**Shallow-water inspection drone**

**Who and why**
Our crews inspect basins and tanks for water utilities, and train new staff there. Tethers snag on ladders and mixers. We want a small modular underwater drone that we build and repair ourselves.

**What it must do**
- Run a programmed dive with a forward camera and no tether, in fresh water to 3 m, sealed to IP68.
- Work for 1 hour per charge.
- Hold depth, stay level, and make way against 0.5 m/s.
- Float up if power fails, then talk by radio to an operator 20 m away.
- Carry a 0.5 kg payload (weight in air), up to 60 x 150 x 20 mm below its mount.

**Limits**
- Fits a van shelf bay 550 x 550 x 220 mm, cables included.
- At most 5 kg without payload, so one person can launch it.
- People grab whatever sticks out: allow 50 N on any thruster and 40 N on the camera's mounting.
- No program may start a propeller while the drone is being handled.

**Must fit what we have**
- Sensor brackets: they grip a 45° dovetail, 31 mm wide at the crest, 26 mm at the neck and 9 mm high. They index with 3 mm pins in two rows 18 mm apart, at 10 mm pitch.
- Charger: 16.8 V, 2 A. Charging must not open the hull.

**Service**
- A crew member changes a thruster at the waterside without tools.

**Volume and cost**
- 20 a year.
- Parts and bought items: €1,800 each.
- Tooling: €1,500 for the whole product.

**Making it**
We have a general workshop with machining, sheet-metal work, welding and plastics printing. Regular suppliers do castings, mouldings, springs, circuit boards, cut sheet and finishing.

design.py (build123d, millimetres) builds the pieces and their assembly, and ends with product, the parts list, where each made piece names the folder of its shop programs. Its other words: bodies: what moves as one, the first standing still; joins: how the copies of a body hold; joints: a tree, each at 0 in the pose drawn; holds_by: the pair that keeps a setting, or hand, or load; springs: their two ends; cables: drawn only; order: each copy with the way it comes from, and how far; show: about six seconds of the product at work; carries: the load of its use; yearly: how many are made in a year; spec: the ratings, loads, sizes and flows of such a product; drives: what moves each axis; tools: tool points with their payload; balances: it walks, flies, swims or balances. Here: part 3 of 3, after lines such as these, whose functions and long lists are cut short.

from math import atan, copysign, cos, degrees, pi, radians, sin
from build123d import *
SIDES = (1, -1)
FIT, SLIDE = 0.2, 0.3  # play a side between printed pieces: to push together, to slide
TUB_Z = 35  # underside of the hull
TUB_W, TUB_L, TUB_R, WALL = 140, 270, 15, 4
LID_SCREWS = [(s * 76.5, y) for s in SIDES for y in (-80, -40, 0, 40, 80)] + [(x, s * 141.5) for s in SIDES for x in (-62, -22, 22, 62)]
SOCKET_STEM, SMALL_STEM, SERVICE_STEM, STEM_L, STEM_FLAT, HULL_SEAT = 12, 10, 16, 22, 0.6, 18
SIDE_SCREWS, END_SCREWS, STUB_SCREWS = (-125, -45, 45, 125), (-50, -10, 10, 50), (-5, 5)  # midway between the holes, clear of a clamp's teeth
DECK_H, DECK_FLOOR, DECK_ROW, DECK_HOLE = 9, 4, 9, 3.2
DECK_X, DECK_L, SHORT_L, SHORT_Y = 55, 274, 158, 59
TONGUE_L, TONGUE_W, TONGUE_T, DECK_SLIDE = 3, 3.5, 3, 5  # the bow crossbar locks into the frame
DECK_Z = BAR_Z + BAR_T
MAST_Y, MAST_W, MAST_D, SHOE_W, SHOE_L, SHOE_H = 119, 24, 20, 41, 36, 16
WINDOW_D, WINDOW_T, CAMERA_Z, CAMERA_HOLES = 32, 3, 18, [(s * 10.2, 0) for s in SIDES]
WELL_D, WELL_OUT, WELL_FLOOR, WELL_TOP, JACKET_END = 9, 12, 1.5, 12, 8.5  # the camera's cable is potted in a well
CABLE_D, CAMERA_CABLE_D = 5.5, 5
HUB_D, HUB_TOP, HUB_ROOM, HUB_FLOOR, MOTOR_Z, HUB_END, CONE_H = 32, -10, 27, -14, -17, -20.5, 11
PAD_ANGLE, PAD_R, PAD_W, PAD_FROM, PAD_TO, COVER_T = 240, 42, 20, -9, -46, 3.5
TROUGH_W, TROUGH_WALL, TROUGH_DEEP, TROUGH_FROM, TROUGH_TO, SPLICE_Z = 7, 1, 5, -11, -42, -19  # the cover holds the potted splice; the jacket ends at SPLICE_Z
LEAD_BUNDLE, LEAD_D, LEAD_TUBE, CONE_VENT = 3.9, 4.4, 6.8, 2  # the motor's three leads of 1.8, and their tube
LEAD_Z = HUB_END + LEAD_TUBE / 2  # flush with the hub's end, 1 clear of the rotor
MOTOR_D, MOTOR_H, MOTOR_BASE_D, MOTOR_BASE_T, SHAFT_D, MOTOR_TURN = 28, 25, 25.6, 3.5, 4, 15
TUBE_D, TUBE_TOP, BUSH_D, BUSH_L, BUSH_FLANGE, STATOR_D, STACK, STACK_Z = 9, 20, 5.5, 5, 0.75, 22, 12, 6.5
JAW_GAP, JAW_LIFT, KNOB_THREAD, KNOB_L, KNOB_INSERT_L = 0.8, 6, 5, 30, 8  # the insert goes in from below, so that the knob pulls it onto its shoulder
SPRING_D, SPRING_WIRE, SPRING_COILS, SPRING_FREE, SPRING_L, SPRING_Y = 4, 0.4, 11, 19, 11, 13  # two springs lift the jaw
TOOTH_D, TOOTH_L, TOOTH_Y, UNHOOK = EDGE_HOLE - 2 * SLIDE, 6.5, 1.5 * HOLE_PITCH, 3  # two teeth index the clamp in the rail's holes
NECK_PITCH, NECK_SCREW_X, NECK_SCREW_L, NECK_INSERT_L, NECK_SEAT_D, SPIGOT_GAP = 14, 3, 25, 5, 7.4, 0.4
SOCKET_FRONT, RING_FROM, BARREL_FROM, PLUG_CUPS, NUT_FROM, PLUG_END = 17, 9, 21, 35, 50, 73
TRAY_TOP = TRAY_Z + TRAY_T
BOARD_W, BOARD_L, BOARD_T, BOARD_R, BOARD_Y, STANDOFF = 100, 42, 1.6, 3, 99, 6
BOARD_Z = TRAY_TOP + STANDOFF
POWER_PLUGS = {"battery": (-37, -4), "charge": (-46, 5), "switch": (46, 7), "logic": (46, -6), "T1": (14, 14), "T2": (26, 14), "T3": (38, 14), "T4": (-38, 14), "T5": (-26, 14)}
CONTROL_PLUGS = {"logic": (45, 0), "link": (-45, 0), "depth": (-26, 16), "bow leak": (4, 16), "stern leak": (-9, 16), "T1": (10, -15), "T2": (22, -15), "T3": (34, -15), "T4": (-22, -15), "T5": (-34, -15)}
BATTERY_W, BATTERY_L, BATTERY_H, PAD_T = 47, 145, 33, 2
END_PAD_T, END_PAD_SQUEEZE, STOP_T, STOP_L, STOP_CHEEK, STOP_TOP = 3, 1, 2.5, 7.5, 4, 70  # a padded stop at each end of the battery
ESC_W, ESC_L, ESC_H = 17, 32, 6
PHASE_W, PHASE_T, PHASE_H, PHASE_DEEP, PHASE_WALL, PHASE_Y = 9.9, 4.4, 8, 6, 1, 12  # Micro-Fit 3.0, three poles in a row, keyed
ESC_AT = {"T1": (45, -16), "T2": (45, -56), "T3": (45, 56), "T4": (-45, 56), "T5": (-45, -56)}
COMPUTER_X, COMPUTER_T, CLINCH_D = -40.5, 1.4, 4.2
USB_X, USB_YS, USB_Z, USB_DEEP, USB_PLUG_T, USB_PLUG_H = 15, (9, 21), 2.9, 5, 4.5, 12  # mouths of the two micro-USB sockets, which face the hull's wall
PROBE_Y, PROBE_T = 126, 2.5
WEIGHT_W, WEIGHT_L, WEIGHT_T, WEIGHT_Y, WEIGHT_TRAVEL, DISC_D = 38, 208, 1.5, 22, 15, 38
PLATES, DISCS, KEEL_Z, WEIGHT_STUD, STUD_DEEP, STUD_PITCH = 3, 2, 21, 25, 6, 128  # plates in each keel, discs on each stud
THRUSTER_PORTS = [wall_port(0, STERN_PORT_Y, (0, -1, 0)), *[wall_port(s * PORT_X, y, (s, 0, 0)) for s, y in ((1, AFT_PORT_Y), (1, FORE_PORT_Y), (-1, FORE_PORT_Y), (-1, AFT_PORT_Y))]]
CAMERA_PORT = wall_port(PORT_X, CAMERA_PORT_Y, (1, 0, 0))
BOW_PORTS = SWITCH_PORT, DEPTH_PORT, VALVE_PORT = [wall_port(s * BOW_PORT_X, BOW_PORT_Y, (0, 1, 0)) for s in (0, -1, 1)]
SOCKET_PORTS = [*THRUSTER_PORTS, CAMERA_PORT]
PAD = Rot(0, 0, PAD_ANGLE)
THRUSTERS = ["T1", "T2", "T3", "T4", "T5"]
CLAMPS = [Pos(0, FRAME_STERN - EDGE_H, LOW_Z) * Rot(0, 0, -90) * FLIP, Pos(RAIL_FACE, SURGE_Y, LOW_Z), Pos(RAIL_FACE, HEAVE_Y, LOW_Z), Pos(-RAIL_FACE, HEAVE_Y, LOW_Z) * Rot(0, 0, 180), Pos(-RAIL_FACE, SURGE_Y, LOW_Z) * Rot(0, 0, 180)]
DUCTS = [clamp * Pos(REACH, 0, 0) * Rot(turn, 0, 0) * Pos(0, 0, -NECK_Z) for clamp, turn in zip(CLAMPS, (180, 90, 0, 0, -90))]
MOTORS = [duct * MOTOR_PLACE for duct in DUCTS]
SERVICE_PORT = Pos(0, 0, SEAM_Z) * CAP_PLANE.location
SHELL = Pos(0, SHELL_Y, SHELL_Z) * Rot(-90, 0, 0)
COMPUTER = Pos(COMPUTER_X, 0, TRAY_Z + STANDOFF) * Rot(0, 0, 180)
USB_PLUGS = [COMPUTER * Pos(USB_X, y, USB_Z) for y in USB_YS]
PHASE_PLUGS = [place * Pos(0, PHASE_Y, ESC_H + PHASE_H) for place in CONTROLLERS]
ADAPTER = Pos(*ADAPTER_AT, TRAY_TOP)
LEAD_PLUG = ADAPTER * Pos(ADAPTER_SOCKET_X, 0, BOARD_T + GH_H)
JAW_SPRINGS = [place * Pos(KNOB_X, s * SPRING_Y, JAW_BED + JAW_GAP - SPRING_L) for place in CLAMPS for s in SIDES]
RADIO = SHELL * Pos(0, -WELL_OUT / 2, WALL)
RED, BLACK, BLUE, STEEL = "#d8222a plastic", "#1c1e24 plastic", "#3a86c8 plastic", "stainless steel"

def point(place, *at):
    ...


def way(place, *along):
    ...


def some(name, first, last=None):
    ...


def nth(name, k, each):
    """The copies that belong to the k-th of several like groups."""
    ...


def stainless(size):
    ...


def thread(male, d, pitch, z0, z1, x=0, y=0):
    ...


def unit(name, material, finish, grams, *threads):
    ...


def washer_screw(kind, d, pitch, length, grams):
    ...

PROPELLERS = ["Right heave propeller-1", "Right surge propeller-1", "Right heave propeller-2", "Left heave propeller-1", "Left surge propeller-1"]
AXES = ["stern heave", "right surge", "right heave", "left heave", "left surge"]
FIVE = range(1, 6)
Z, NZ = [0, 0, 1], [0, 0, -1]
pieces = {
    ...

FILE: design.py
    "Camera lead plug": unit("JST GH crimp plug, 6 pins, keyed, 1 A", "PA66", "white plastic", 0.2),
    "USB adapter": unit("adapter, JST GH 6-pin socket to two USB leads, self-adhesive, 5 V", "FR4", "green plastic", 1),
    "Computer": unit("single-board computer 65 x 30 with two USB host ports, 5 V 2 W", "FR4", "green plastic", 12),
    "USB plug": unit("low right-angle micro-USB plug on its lead", "PVC", BLACK, 1.5),
    "Radio": unit("USB Wi-Fi module 14 x 13 with chip antenna, 2.4 GHz, 5 V 0.5 W", "FR4", "#203868 plastic", 0.7),
    "Camera": unit("USB camera module, round 27, M8 lens, 5 V 0.8 W", "FR4", BLACK, 5),
    "Leak probe": unit("leak sensor probe with sponge tip, self-adhesive, 3.3 V", "FR4", "#e8d890 plastic", 0.5),
    "Clamp knob": unit(f"thumb screw M5 x {KNOB_L}, stainless with collar 10, dished polyamide head 26", "PA6", BLACK, 8, thread(True, KNOB_THREAD, 0.8, 0, -KNOB_L)),
    "Knob washer": unit("large washer ISO7093 M5, 15 x 1", "stainless steel 316", STEEL, 1.2),
    "Knob spring": {**unit("disc spring 15 x 5.2 x 0.6, 1.05 high, 460 N when flat", "stainless spring steel 301", STEEL, 0.75), "flexible": True},
    "Knob retainer": unit("push-on retaining washer for M5 screws, 7.5 x 0.8, nylon", "PA6", "white plastic", 0.03),
    "Standoff": unit("brass board spacer M3, 6 high, with a stud of 6", "brass", "brass", 1.4, thread(True, 3, 0.5, 0, -6), thread(False, 3, 0.5, STANDOFF, 1.5)),
    "Clinch standoff": {"bought": "STANDOFF M2.5x6"},
    **{f"{use} insert": {"bought": "INSERT M3x6"} for use in ("Lid", "Post", "Foot", "Stud")},
    **{f"{use} insert": {"bought": "INSERT M3x4"} for use in ("Tray", "Deck", "Thumb nut", "Shoe")},
    "Neck insert": {"bought": f"INSERT M3x{NECK_INSERT_L}"}, "Weight insert": {"bought": f"INSERT M4x{STUD_DEEP}"}, "Clamp insert": {"bought": f"INSERT M5x{KNOB_INSERT_L}"},
    # motor, propeller, neck, shoe and weight screws and the studs go in with a threadlocker made for use beside plastics
    "Lid screw": washer_screw("socket cap screw M3", 3, 0.5, 14, 1.3), "Post screw": washer_screw("socket cap screw M3", 3, 0.5, 60, 3.8), "Foot screw": washer_screw("socket cap screw M3", 3, 0.5, 20, 1.6),
    "Neck screw": washer_screw("button head socket screw M3", 3, 0.5, NECK_SCREW_L, 1.6),  # 0.25 N m: 420 N, which is 14 MPa under the washer
    "Computer screw": stainless("ISO4762 M2.5x6"), "Weight nut": stainless("ISO10511 M4"), "Jam nut": stainless("ISO4032 M4"),
    "Motor screw": stainless("ISO7380 M3x6"), "Propeller screw": stainless("ISO7380 M3x6"), "Board screw": stainless("ISO7380 M3x5"), "Deck screw": stainless("ISO7380 M3x8"), "Weight screw": stainless(f"ISO4026 M4x{WEIGHT_STUD}"),
    "Lower rail screw": washer_screw("pan-head screw for plastics 2.9", 2.9, -1.1, 19, 1.1), "Upper rail screw": stainless("TAPPING 2.9x13"), "Tenon screw": stainless("TAPPING 2.9x13"),
    "Cover screw": stainless("TAPPING 2.2x9.5"), "Guard screw": stainless("TAPPING 2.2x9.5"), "Camera screw": stainless("TAPPING 2.2x6.5"), "Strap screw": stainless("TAPPING 2.2x6.5"),
    "Stud": stainless("ISO4026 M3x16"), "Shoe screw": stainless("ISO4026 M3x8"),
}

joins = [
    # the knurled inserts are melted in, not pressed cold
    *[[c, "Lid-1", "press"] for c in some("Lid insert", 1, len(LID_SCREWS))],
    *[[c, "Tub-1", "press"] for c in some("Tray insert", 1, 8) + some("Weight insert", 1, 4) + some("Foot insert", 1, 6)],
    *[[c, "Upper frame-1", "press"] for c in some("Post insert", 1, 6) + some("Stud insert", 1, 2)],
    *[[c, bar, "press"] for bar, a, b in (("Stern crossbar-1", 1, 2), ("Middle crossbar-1", 3, 5), ("Bow crossbar-1", 6, 8)) for c in some("Deck insert", a, b)],
    *[[f"Thumb nut insert-{k}", f"Thumb nut-{k}", "press"] for k in (1, 2)],
    *[[c, "Mast-1", "press"] for c in some("Shoe insert", 1, 2)],
    *[[f"Clamp insert-{k}", f"Clamp body-{k}", "press"] for k in FIVE], *[[c, f"Duct-{k}", "press"] for k in FIVE for c in nth("Neck insert", k, 4)],
    *[[c, "Tray-1", "press"] for c in some("Clinch standoff", 1, 4)],  # clinched
    *[[c, "Tray-1", "glue"] for c in some("Speed controller", 1, 5) + ["Battery pad-1", "USB adapter-1"]],  # thermal tape; under the pad, a tape for silicone
    *[[c, "Lower frame-1", "glue"] for c in some("Foam block", 1, 4)],  # wedged, on waterproof tape
    *[[c, "Tub-1", "glue"] for c in some("Leak probe", 1, 2) + some("End pad", 1, 2)],  # self-adhesive
    ["Camera window-1", "Camera shell-1", "glue"], ["Radio-1", "Camera shell-1", "glue"],  # marine polyurethane
    ["Camera potting-1", "Camera shell-1", "glue"], *[[f"Splice potting-{k}", f"Cable cover-{k}", "glue"] for k in FIVE],  # the resin bonds where it is poured
    *[[f"Phase plug-{k}", f"Speed controller-{k}", "press"] for k in FIVE], *[[c, "Computer-1", "press"] for c in some("USB plug", 1, 2)], ["Camera lead plug-1", "USB adapter-1", "press"],  # plugged in
    *[[f"Knob retainer-{k}", f"Clamp knob-{k}", "press"] for k in FIVE],
    *[[c, "Battery-1", "tie"] for c in some("Battery strap", 1, 2)], *[[c, "Tray-1", "tie"] for c in some("Battery strap", 1, 2)],  # closed by hook and loop
    *[[f"Nose cone-{k}", f"Duct-{k}", "snap"] for k in FIVE],
]


def put(copies, side=None, travel=25):
    return {"put": [copies] if isinstance(copies, str) else copies, **({"from": side, "travel": travel} if side else {})}


def poured(copy):
    return {"put": [copy], "in_place": "poured"}

def thruster_steps(k):
    """The thruster is built on the bench and hooked on its rail; then it gets its jaw. From then on it comes off whole, with the jaw open.
    Motor, cable and cover are spliced and potted first. They go into the duct from the tail as one, and come out again that way with nothing cut."""
    duct, clamp = DUCTS[k - 1], CLAMPS[k - 1]
    top, tail, pad, knob_side, rail_side = way(duct, 0, 0, 1), way(duct, 0, 0, -1), way(duct * PAD, 1, 0, 0), way(clamp, 0, 0, 1), way(clamp, -1, 0, 0)
    motor = [f"Motor base-{k}", f"Motor stator-{k}", *nth("Motor bearing", k, 2), f"Motor rotor-{k}", f"Shaft collar-{k}"]
    return [
        {"group": f"clamp {k}", "steps": [put(f"Clamp body-{k}"), put(f"Clamp insert-{k}", way(clamp, 0, 0, -1), 35)]},
        {"group": f"splice {k}", "steps": [put(f"Cable cover-{k}"), poured(f"Splice potting-{k}")]},
        {"group": f"thruster {k}", "steps": [
            put(f"Duct-{k}"), put(nth("Neck insert", k, 4), rail_side), put([*motor, f"@splice {k}"], tail, 50), put(nth("Motor screw", k, 4), top), put(nth("Cover screw", k, 3), pad), put(f"Nose cone-{k}", top),
            put(PROPELLERS[k - 1], tail, 40), put(nth("Propeller screw", k, 2), tail), put(f"Finger guard-{k}", tail), put(nth("Guard screw", k, 3), tail), put(f"@clamp {k}", rail_side), put(nth("Neck screw", k, 4), rail_side, 40)]},
        {"put": [f"@thruster {k}"], "path": [way(clamp, 0, 0, -UNHOOK), way(clamp, 90, 0, 0)]},
        put(nth("Jaw spring", k, 2), knob_side), put(f"Clamp jaw-{k}", knob_side), put(f"Knob washer-{k}", knob_side), put(f"Knob spring-{k}", knob_side), put(f"Clamp knob-{k}", knob_side, 35),
        put(f"Knob retainer-{k}", way(clamp, 0, 0, -1))]


def bulkhead_steps(port, ring, body, nut):
    out = way(port, 0, 0, 1)
    return [{"group": body[0], "steps": [put(body), put(ring, way(port, 0, 0, -1), 35)]}, put("@" + body[0], out, 35), put(nut, way(port, 0, 0, -1), 12)]


def rail_steps(rails, screw):
    steps, first = [], 1
    for rail, side, screws in rails:
        steps += [put(rail, side), put(some(screw, first, first + len(screws) - 1), side, 30)]
        first += len(screws)
    return steps


RIGHT, LEFT, BOW, STERN, CAP_WAY = [1, 0, 0], [-1, 0, 0], [0, 1, 0], [0, -1, 0], way(SERVICE_PORT, 0, 0, 1)
order = [
    put("Tub-1"), put(some("Tray insert", 1, 8), Z, 60), put(some("Weight insert", 1, 4), NZ), put(some("Foot insert", 1, 6), NZ, 45), put(some("Leak probe", 1, 2), Z, 65),
    # Each bulkhead part comes with its lead, which ends in bare crimped contacts, 3 across at most. They pass the hole and the nut, and click into their plug's housing afterwards.
    # Only the camera's small plug stays on its lead. The leads are laid over the rim until tray and boards are in.
    *[s for k, (port, body) in enumerate(zip(SOCKET_PORTS, some("Thruster socket", 1, 5) + ["Camera socket-1"]), 1) for s in bulkhead_steps(port, f"Socket O-ring-{k}", [body], f"Socket nut-{k}")],
    *bulkhead_steps(SWITCH_PORT, "Bow O-ring-1", ["Switch body-1", "Switch dial-1"], "Bow nut-1"), *bulkhead_steps(DEPTH_PORT, "Bow O-ring-2", ["Depth sensor-1"], "Bow nut-2"),
    *bulkhead_steps(VALVE_PORT, "Bow O-ring-3", ["Relief valve-1"], "Bow nut-3"),
    {"group": "tray", "steps": [put("Tray-1"), put(some("Clinch standoff", 1, 4), NZ), put(some("Speed controller", 1, 5), Z), put("Computer-1", Z), put(some("Computer screw", 1, 4), Z), put(["Battery pad-1", "USB adapter-1"], Z),
                                {"put": some("Battery strap", 1, 2), "in_place": "threaded"}]},  # while the tray's underside is free; the straps lie open until the battery is in
    put("@tray", Z, 60), put(some("Standoff", 1, 8), Z, 60), put(["Power board-1", "Control board-1"], Z, 55), put(some("Board screw", 1, 8), Z, 55),
    put([*some("Phase plug", 1, 5), "Camera lead plug-1"], Z, 55), {"put": some("USB plug", 1, 2), "path": [[-USB_DEEP - SLIDE, 0, 0], [0, 0, 55]]},
    put(some("End pad", 1, 2), Z, 55), put("Battery-1", Z, 55),
    {"group": "lid", "steps": [put("Lid-1"), put(some("Lid insert", 1, len(LID_SCREWS)), NZ), *bulkhead_steps(SERVICE_PORT, "Service O-ring-1", ["Service socket-1"], "Service nut-1")]},
    put("Lid seal-1", Z), put("@lid", Z), put(some("Lid screw", 1, len(LID_SCREWS)), NZ, 75),
    {"group": "cap", "steps": [put("Port cap-1"), put("Cap gasket-1", way(SERVICE_PORT, 0, 0, -1)), {"put": ["Cap strap-1"], "in_place": "opened"}]}, put("@cap", CAP_WAY), put("Strap screw-1", CAP_WAY),  # the strap is stretched over the cap
    {"group": "lower frame", "steps": [put("Lower frame-1"), *rail_steps([("Side rail-1", RIGHT, SIDE_SCREWS), ("Side rail-2", LEFT, SIDE_SCREWS), ("End rail-1", STERN, END_SCREWS), ("End rail-2", BOW, END_SCREWS)], "Lower rail screw")]},
    {"group": "upper frame", "steps": [put("Upper frame-1"), put(some("Post insert", 1, 6), NZ), put(some("Stud insert", 1, 2), Z), put(some("Stud", 1, 2), Z),
                                       *rail_steps([("Side rail-3", RIGHT, SIDE_SCREWS), ("Side rail-4", LEFT, SIDE_SCREWS), ("End rail-3", STERN, END_SCREWS), ("Rail stub-1", BOW, STUB_SCREWS), ("Rail stub-2", BOW, STUB_SCREWS)], "Upper rail screw")]},
    put("@lower frame", NZ, 55), put(some("Foot screw", 1, 6), NZ, 35),
    *[s for k in FIVE for s in thruster_steps(k)],
    put("@upper frame", Z, 50), put(some("Post screw", 1, 6), NZ, 75),
    put(["Foam block-1", "Foam block-3"], Z, 55), put(["Foam block-2", "Foam block-4"], Z, 55),
    {"group": "mast", "steps": [put("Mast-1"), put(some("Shoe insert", 1, 2), Z)]},
    {"group": "deck", "steps": [put(["Stern crossbar-1", "Middle crossbar-1", "Bow crossbar-1"]), put(some("Deck insert", 1, 8), Z), put([*some("Deck rail", 1, 2), "Short rail-1"], Z), put(some("Deck screw", 1, 8), Z),
                                {"put": ["@mast"], "path": [[0, -SHORT_L, 0], [0, 0, 20]]}, put(some("Shoe screw", 1, 2), Z)]},
    {"put": ["@deck"], "path": [[0, -DECK_SLIDE, 0], [0, 0, 45]]},
    *[s for k in (1, 2) for s in ({"group": f"thumb nut {k}", "steps": [put(f"Thumb nut-{k}"), put(f"Thumb nut insert-{k}", Z)]}, put(f"@thumb nut {k}", Z))],
    {"group": "camera", "steps": [put("Camera shell-1"), poured("Camera potting-1"), put("Radio-1", BOW, 40), put("Camera-1", BOW, 40), put(some("Camera screw", 1, 2), BOW, 40), put("Camera window-1", BOW)]}, put("@camera", Z), put("Tenon screw-1", LEFT),
    *[put([f"Thruster plug-{k}", f"Thruster plug ring-{k}", f"Thruster plug nut-{k}"], way(port, 0, 0, 1), 50 if k == 1 else 20) for k, port in zip(FIVE, THRUSTER_PORTS)],
    put(["Camera plug-1", "Camera plug ring-1", "Camera plug nut-1"], RIGHT),
    put(some("Weight screw", 1, 4), NZ), put(some("Jam nut", 1, 4), NZ), *[put(nth("Trim weight", k + 1, 2), NZ) for k in range(PLATES)],
    *[put(nth("Trim disc", k + 1, 4), NZ) for k in range(DISCS)], put(some("Weight nut", 1, 4), NZ),
]


def cable(d, finish, start, via, end, straight=(0, 0)):
    """start and end are (point, direction); it runs straight for a length at each, and curves through the points of via between them."""
    first, last = [(Vector(p), Vector(w)) for p, w in (start, end)]
    spots = [first[0] + first[1] * straight[0], *map(Vector, via), last[0] - last[1] * straight[1]]
    ways = [first[1], *[((b - a).normalized() * (c - b).length + (c - b).normalized() * (b - a).length).normalized() for a, b, c in zip(spots, spots[1:], spots[2:])], last[1]]
    stations = [*([first] if straight[0] else []), *zip(spots, ways), *([last] if straight[1] else [])]
    return {"d": d, "finish": finish, "through": [["hull", [round(v, 2) for v in p], [round(v, 3) for v in w]] for p, w in stations]}


def leaving(place, *at, along=(0, 0, 1)):
    return point(place, *at), way(place, *along)


# The loops hang free. Each surge cable runs straight out of its plug, 10 ahead of the duct's finger guard, and turns aft only outside the rim.
LOOPS = [
    [(11, -247, 90), (19, -260, 97), (20, -277, 109), (-4, -291, 123), (-35, -282, 117), (-44, -259, 102)],
    [(190, -103, 77), (223, -115, 63), (240, -152, 56), (230, -188, 48), (197, -201, 40), (172, -195, 34)],
    [(181, 101, 89), (203, 100, 102), (214, 85, 116), (200, 54, 118), (164, 53, 105), (153, 71, 96)],
    [(-186, 101, 85), (-210, 118, 89), (-214, 148, 101), (-198, 166, 114), (-174, 173, 115), (-149, 174, 97)],
    [(-195, -106, 82), (-226, -134, 83), (-229, -181, 90), (-211, -214, 97), (-176, -228, 98), (-142, -204, 93)],
]
CAMERA_LOOP = [(12, 79, 164), (38, 58, 154), (71, 59, 142), (97, 64, 134), (133, 66, 115), (164, 68, 99), (183, 45, 87), (179, 30, 86)]
outside = []
for port, duct_place, loop in zip(THRUSTER_PORTS, DUCTS, LOOPS):
    pad = duct_place * PAD
    outside += [cable(CABLE_D, "black rubber", leaving(port, 0, 0, PLUG_CUPS), loop, leaving(pad, PAD_R, 0, SPLICE_Z, along=NZ), (PLUG_END - PLUG_CUPS, PAD_FROM - SPLICE_Z)),
                cable(LEAD_BUNDLE, "black rubber", leaving(pad, PAD_R - 1, 0, LEAD_Z, along=LEFT), [], leaving(pad, MOTOR_BASE_D / 2 - 3, 0, LEAD_Z, along=LEFT))]
outside += [cable(CAMERA_CABLE_D, "#f0c020 rubber", leaving(SHELL, 0, 0, JACKET_END, along=NZ), CAMERA_LOOP, leaving(CAMERA_PORT, 0, 0, PLUG_CUPS, along=NZ), (JACKET_END, PLUG_END - PLUG_CUPS)),
            cable(1.4, "grey rubber", leaving(SHELL, 0, 0.7, JACKET_END), [], leaving(SHELL, 0, 0.7, CAMERA_Z - 3)),
            cable(0.8, "grey rubber", leaving(SHELL, 0, -0.7, JACKET_END), [point(SHELL, 0, -1.1, WELL_TOP)], leaving(RADIO, 0, 0, WELL_TOP - WALL + 2.4, along=(0, -1, 0)))]


def power(name, pin=0):
    return POWER_PLUGS[name][0], POWER_PLUGS[name][1] + pin - BOARD_Y, BOARD_Z + BOARD_T


def control(name):
    return CONTROL_PLUGS[name][0], CONTROL_PLUGS[name][1] + BOARD_Y, BOARD_Z + BOARD_T


def controller_pad(name, across):
    """Where a lead leaves a speed controller, at the end away from its socket."""
    x, y = ESC_AT[name]
    return x + copysign(1, x) * across, y - copysign(12, y), TRAY_TOP + ESC_H


def arch(d, finish, start, via, end):
    """A lead that stands up from its plug and comes down on a terminal."""
    return cable(d, finish, (start, Z), via, (end, NZ), (8, 0))


def tail(port, length=STEM_L + 4):
    return leaving(port, 0, 0, -length, along=NZ)


# Rails. VMOT, 14.8 V, 27 A peak: battery (40 A), 30 A fuse, four MOSFETs, five XT30 outlets, each with a 7 A fuse of its own, for the five 20 A speed controllers.
#   The bow switch has three places. Off: all is dead. Safe: a fifth MOSFET feeds the 5 V rail, and VMOT stays dead. Armed (lever upright): its second pole pulls the four MOSFETs' gates too.
#   5 V, 3 A: converter on the power board, behind a 2 A fuse and that fifth MOSFET, for control board, computer (0.4 A), camera (0.2 A) and radio (0.1 A).
#   3.3 V, 0.1 A: regulator on the control board, for its chips, the depth sensor (I2C) and the leak probes at bow and stern (a digital input).
#   Charge, 16.8 V, 2 A: service socket, diode, 3 A fuse, battery. The diode keeps the socket's pins dead and blocks a reversed charger; the pack balances and protects itself.
#   The charge lead lies in a loop on the battery, long enough to lay the lid beside the hull.
# Each motor, 5.4 A peak: speed controller, Micro-Fit plug, three PTFE cores of 0.5 mm2 to its 13 A socket, plug, black cable, potted splice, three leads.
# The 3.3 V sensors have JST PH plugs; the 5 V and pulse leads have JST XH, so neither fits the other's socket.
# Each speed controller takes its pulses from the control board, which limits the throttle on a full pack. There are no brakes or encoders.
#   On a leak it stops the surge thrusters and drives up with the other three until the depth sensor reads the surface. On low voltage or a silent computer it stops all five, and the vehicle floats up.
# The computer runs the dive by itself. Camera and radio share the yellow cable (5 V and two USB pairs), which an adapter splits for its two sockets; afloat, the radio stands 60 above the water.
# Guards keep fingers out of both ends of the ducts. Even so the vehicle is carried, launched, trimmed and lifted out with the lever at safe, where no program can turn a motor.
#   The control board reads VMOT on its arming input. It sends pulses only once that has gone from safe to armed, and the operator, hands clear, has then sent the start by radio.
#   The end of the dive, a stop by radio, the dive's time limit or any fault cancels the start, so the vehicle comes back with its motors still. The depth sensor has no part in arming.
WAYS = {
    "T1 phases": [(14, -85, 90), (21, -73, 92), (30, -58, 93), (39, -42, 89)], "T2 phases": [(44, -97, 87), (41, -86, 86)], "T3 phases": [(42, 89, 87), (41, 79, 84)], "T4 phases": [(-41, 86, 86), (-41, 76, 83)], "T5 phases": [(-44, -97, 87), (-41, -86, 86)],
    "T1 supply": [(26, -73, 79), (31, -64, 81), (39, -33, 77), (40, -25, 74)], "T2 supply": [(30, -73, 74), (34, -63, 74), (38, -53, 69)], "T3 supply": [(38, -59, 82), (38, -49, 83), (39, -10, 80), (40, 6, 77)],
    "T4 supply": [(-39, -59, 80), (-39, -49, 81), (-40, 5, 76), (-40, 15, 74)], "T5 supply": [(-31, -73, 74), (-36, -61, 73), (-39, -53, 68)],
    "T1 pulses": [(17, 80, 73), (29, 68, 76), (42, 35, 73), (46, 19, 70)], "T2 pulses": [(30, 68, 78), (34, 55, 80), (41, 22, 78), (46, -15, 73), (49, -37, 64)], "T3 pulses": [(40, 71, 72), (44, 60, 70)],
    "T4 pulses": [(-28, 77, 72), (-34, 69, 73), (-39, 62, 71)], "T5 pulses": [(-38, 57, 76), (-39, 49, 76), (-46, -6, 72), (-47, -14, 71)],
    "battery plus": [(-9, -95, 79), (-18, -100, 78), (-31, -105, 71)], "battery minus": [(-7, -85, 77), (-15, -92, 77), (-33, -99, 68)],
    "charge": [(2, -84, 101), (18, -49, 85), (29, -14, 82), (28, -1, 82), (6, 21, 82), (-13, 11, 83), (-20, -26, 89), (-16, -67, 96), (-30, -88, 86), (-36, -92, 79)],
    "logic": [(46, -81, 82), (46, -71, 84), (46, 16, 83), (46, 72, 77), (46, 82, 73)], "switch": [(47, -78, 71), (47, -66, 75), (47, -46, 78), (42, 18, 82), (30, 62, 84), (14, 90, 85), (9, 99, 85)],
    "depth": [(-30, 113, 68), (-35, 114, 77)], "bow leak": [(2, 123, 68), (0, 129, 60)],
    "stern leak": [(-12, 109, 71), (-16, 100, 74), (-20, 90, 75), (-31, 59, 74), (-47, 2, 72), (-48, -51, 72), (-47, -70, 72), (-37, -106, 69), (-23, -116, 62)],
    "link": [(-44, 72, 83), (-42, 62, 84), (-36, 39, 81), (-33, 30, 77)],
    "camera lead": [(48, 23, 80), (49, 30, 63)], "camera": [(33, 28, 75), (15, 14, 87), (-17, 3, 87), (-27, 0, 86)], "radio": [(34, 20, 73), (22, 12, 87), (4, 2, 87), (-18, -5, 89), (-28, -9, 88)],
}
inside = []
for name, port, plug in zip(THRUSTERS, THRUSTER_PORTS, PHASE_PLUGS):
    inside += [cable(3, "blue rubber", tail(port), WAYS[f"{name} phases"], leaving(plug, 0, 0, PHASE_H, along=NZ)), arch(1.6, "white rubber", control(name), WAYS[f"{name} pulses"], controller_pad(name, 5))]
    inside += [arch(2, colour, power(name, 2.5 * s), [(x + 1.1 * s * copysign(1, x), y, z - 0.5 * s) for x, y, z in WAYS[f"{name} supply"]], controller_pad(name, -3 + 2 * s)) for s, colour in ((-1, "red rubber"), (1, "black rubber"))]
inside += [
    cable(3.5, "red rubber", ((4, -BATTERY_L / 2, STOP_TOP + 6), STERN), WAYS["battery plus"], (power("battery", -3.6), NZ)),
    cable(3.5, "black rubber", ((-3, -BATTERY_L / 2, STOP_TOP + 6), STERN), WAYS["battery minus"], (power("battery", 3.6), NZ)),
    cable(2.4, "grey rubber", tail(SERVICE_PORT, 11), WAYS["charge"], (power("charge"), NZ)),
    arch(2.4, "grey rubber", power("logic"), WAYS["logic"], control("logic")),
    cable(2, "grey rubber", (power("switch"), Z), WAYS["switch"], leaving(SWITCH_PORT, 0, 0, -STEM_L - 2)),
    cable(1.6, "grey rubber", (control("depth"), Z), WAYS["depth"], leaving(DEPTH_PORT, 0, 0, -STEM_L - 2)),
    *[arch(1.2, "white rubber", control(name), WAYS[name], (0, s * PROBE_Y, TUB_Z + WALL + PROBE_T)) for s, name in zip(SIDES, ("bow leak", "stern leak"))],
    arch(2.2, "grey rubber", control("link"), WAYS["link"], point(COMPUTER, -11.5, -18, COMPUTER_T + 8.5)),
    cable(2.4, "#f0c020 rubber", tail(CAMERA_PORT), WAYS["camera lead"], leaving(LEAD_PLUG, 0, 0, 2.5, along=NZ)),
    *[cable(2.2, "black rubber", leaving(ADAPTER, -5, 3 * s, BOARD_T), WAYS[name], leaving(plug, USB_PLUG_T / 2, 0, USB_PLUG_H, along=NZ)) for s, name, plug in zip(SIDES, ("camera", "radio"), USB_PLUGS)],
]

product = {
    "name": "Small modular underwater drone",
    "yearly": 20,
    "pieces": pieces,
    "bodies": {"hull": ["Tub-1"], "switch dial": ["Switch dial-1"],
               **{f"{axis} rotor": [f"Motor rotor-{k}", f"Shaft collar-{k}", PROPELLERS[k - 1], *nth("Propeller screw", k, 2)] for k, axis in zip(FIVE, AXES)}},
    "joins": joins,
    "joints": [*[{"name": axis, "type": "hinge", "on": "hull", "moves": f"{axis} rotor", "at": point(motor, 0, 0, STACK_Z + STACK / 2), "axis": way(motor, 0, 0, 1)} for axis, motor in zip(AXES, MOTORS)],
               {"name": "main switch", "type": "hinge", "on": "hull", "moves": "switch dial", "at": point(SWITCH_PORT, 0, 0, 6), "axis": BOW, "range": [0, 90], "holds_by": ["Switch dial-1", "Switch body-1"]}],
    # 350 KV is 0.027 N m an ampere: 4 A rated, 5.4 A peak; a propeller of 67 x 50 gives about 12 N at 3,600 rpm, less what the guards cost
    "drives": [{"joint": axis, "by": [f"Motor stator-{k}", f"Motor rotor-{k}"], "rated": 0.1, "peak": 0.14, "speed": 24000} for k, axis in zip(FIVE, AXES)],
    # The payload is 0.5 kg in air. It hangs on the belly rail, and its weight in water is taken off both keels.
    # Up to 100 g in water may ride on the deck, on the centre line: on the short rail, or bridging the two long ones.
    "tools": [{"on": "Tub-1", "at": [0, WEIGHT_Y, TUB_Z - DECK_H], "payload_kg": 0.5}],
    "carries": [{"on": some("Deck rail", 1, 2), "newtons": 5}],
    "springs": [{"copy": f"Jaw spring-{k}", "from": ["hull", point(place, 0, 0, 0)], "to": ["hull", point(place, 0, 0, SPRING_L)]} for k, place in enumerate(JAW_SPRINGS, 1)],
    "balances": True,  # it swims
    "cables": outside + inside,
    "order": order,
    "show": [{"move": {"stern heave": 1080, "right heave": 1080, "left heave": -1080}, "seconds": 2, "steady": True},  # dive
             {"move": {"stern heave": 1440, "right heave": 1440, "left heave": -1440, "right surge": 1080, "left surge": -1080}, "seconds": 2, "steady": True},  # ahead, holding depth
             {"move": {"right surge": 1620, "left surge": -540}, "seconds": 1, "steady": True},  # turn
             {"move": {"stern heave": 720, "right heave": 720, "left heave": -720}, "seconds": 1.5, "steady": True},  # surface
             {"move": {"main switch": 45}, "seconds": 0.5}],  # safe, to be lifted out
    "spec": {"grams": 4000, "volts": 14.8, "watts": 60, "run_hours": 1, "ip": 68,
             "loads": [*[{"on": f"Duct-{k}", "newtons": 50, "way": way(place, 0, 0, 1), "at": point(place, 0, 0, MOTOR_Z)} for k, place in zip(FIVE, DUCTS[:3])],
                       {"on": "Mast-1", "newtons": 40, "way": Z, "at": [0, MAST_Y, DECK_Z + SHOE_H]}]},
}
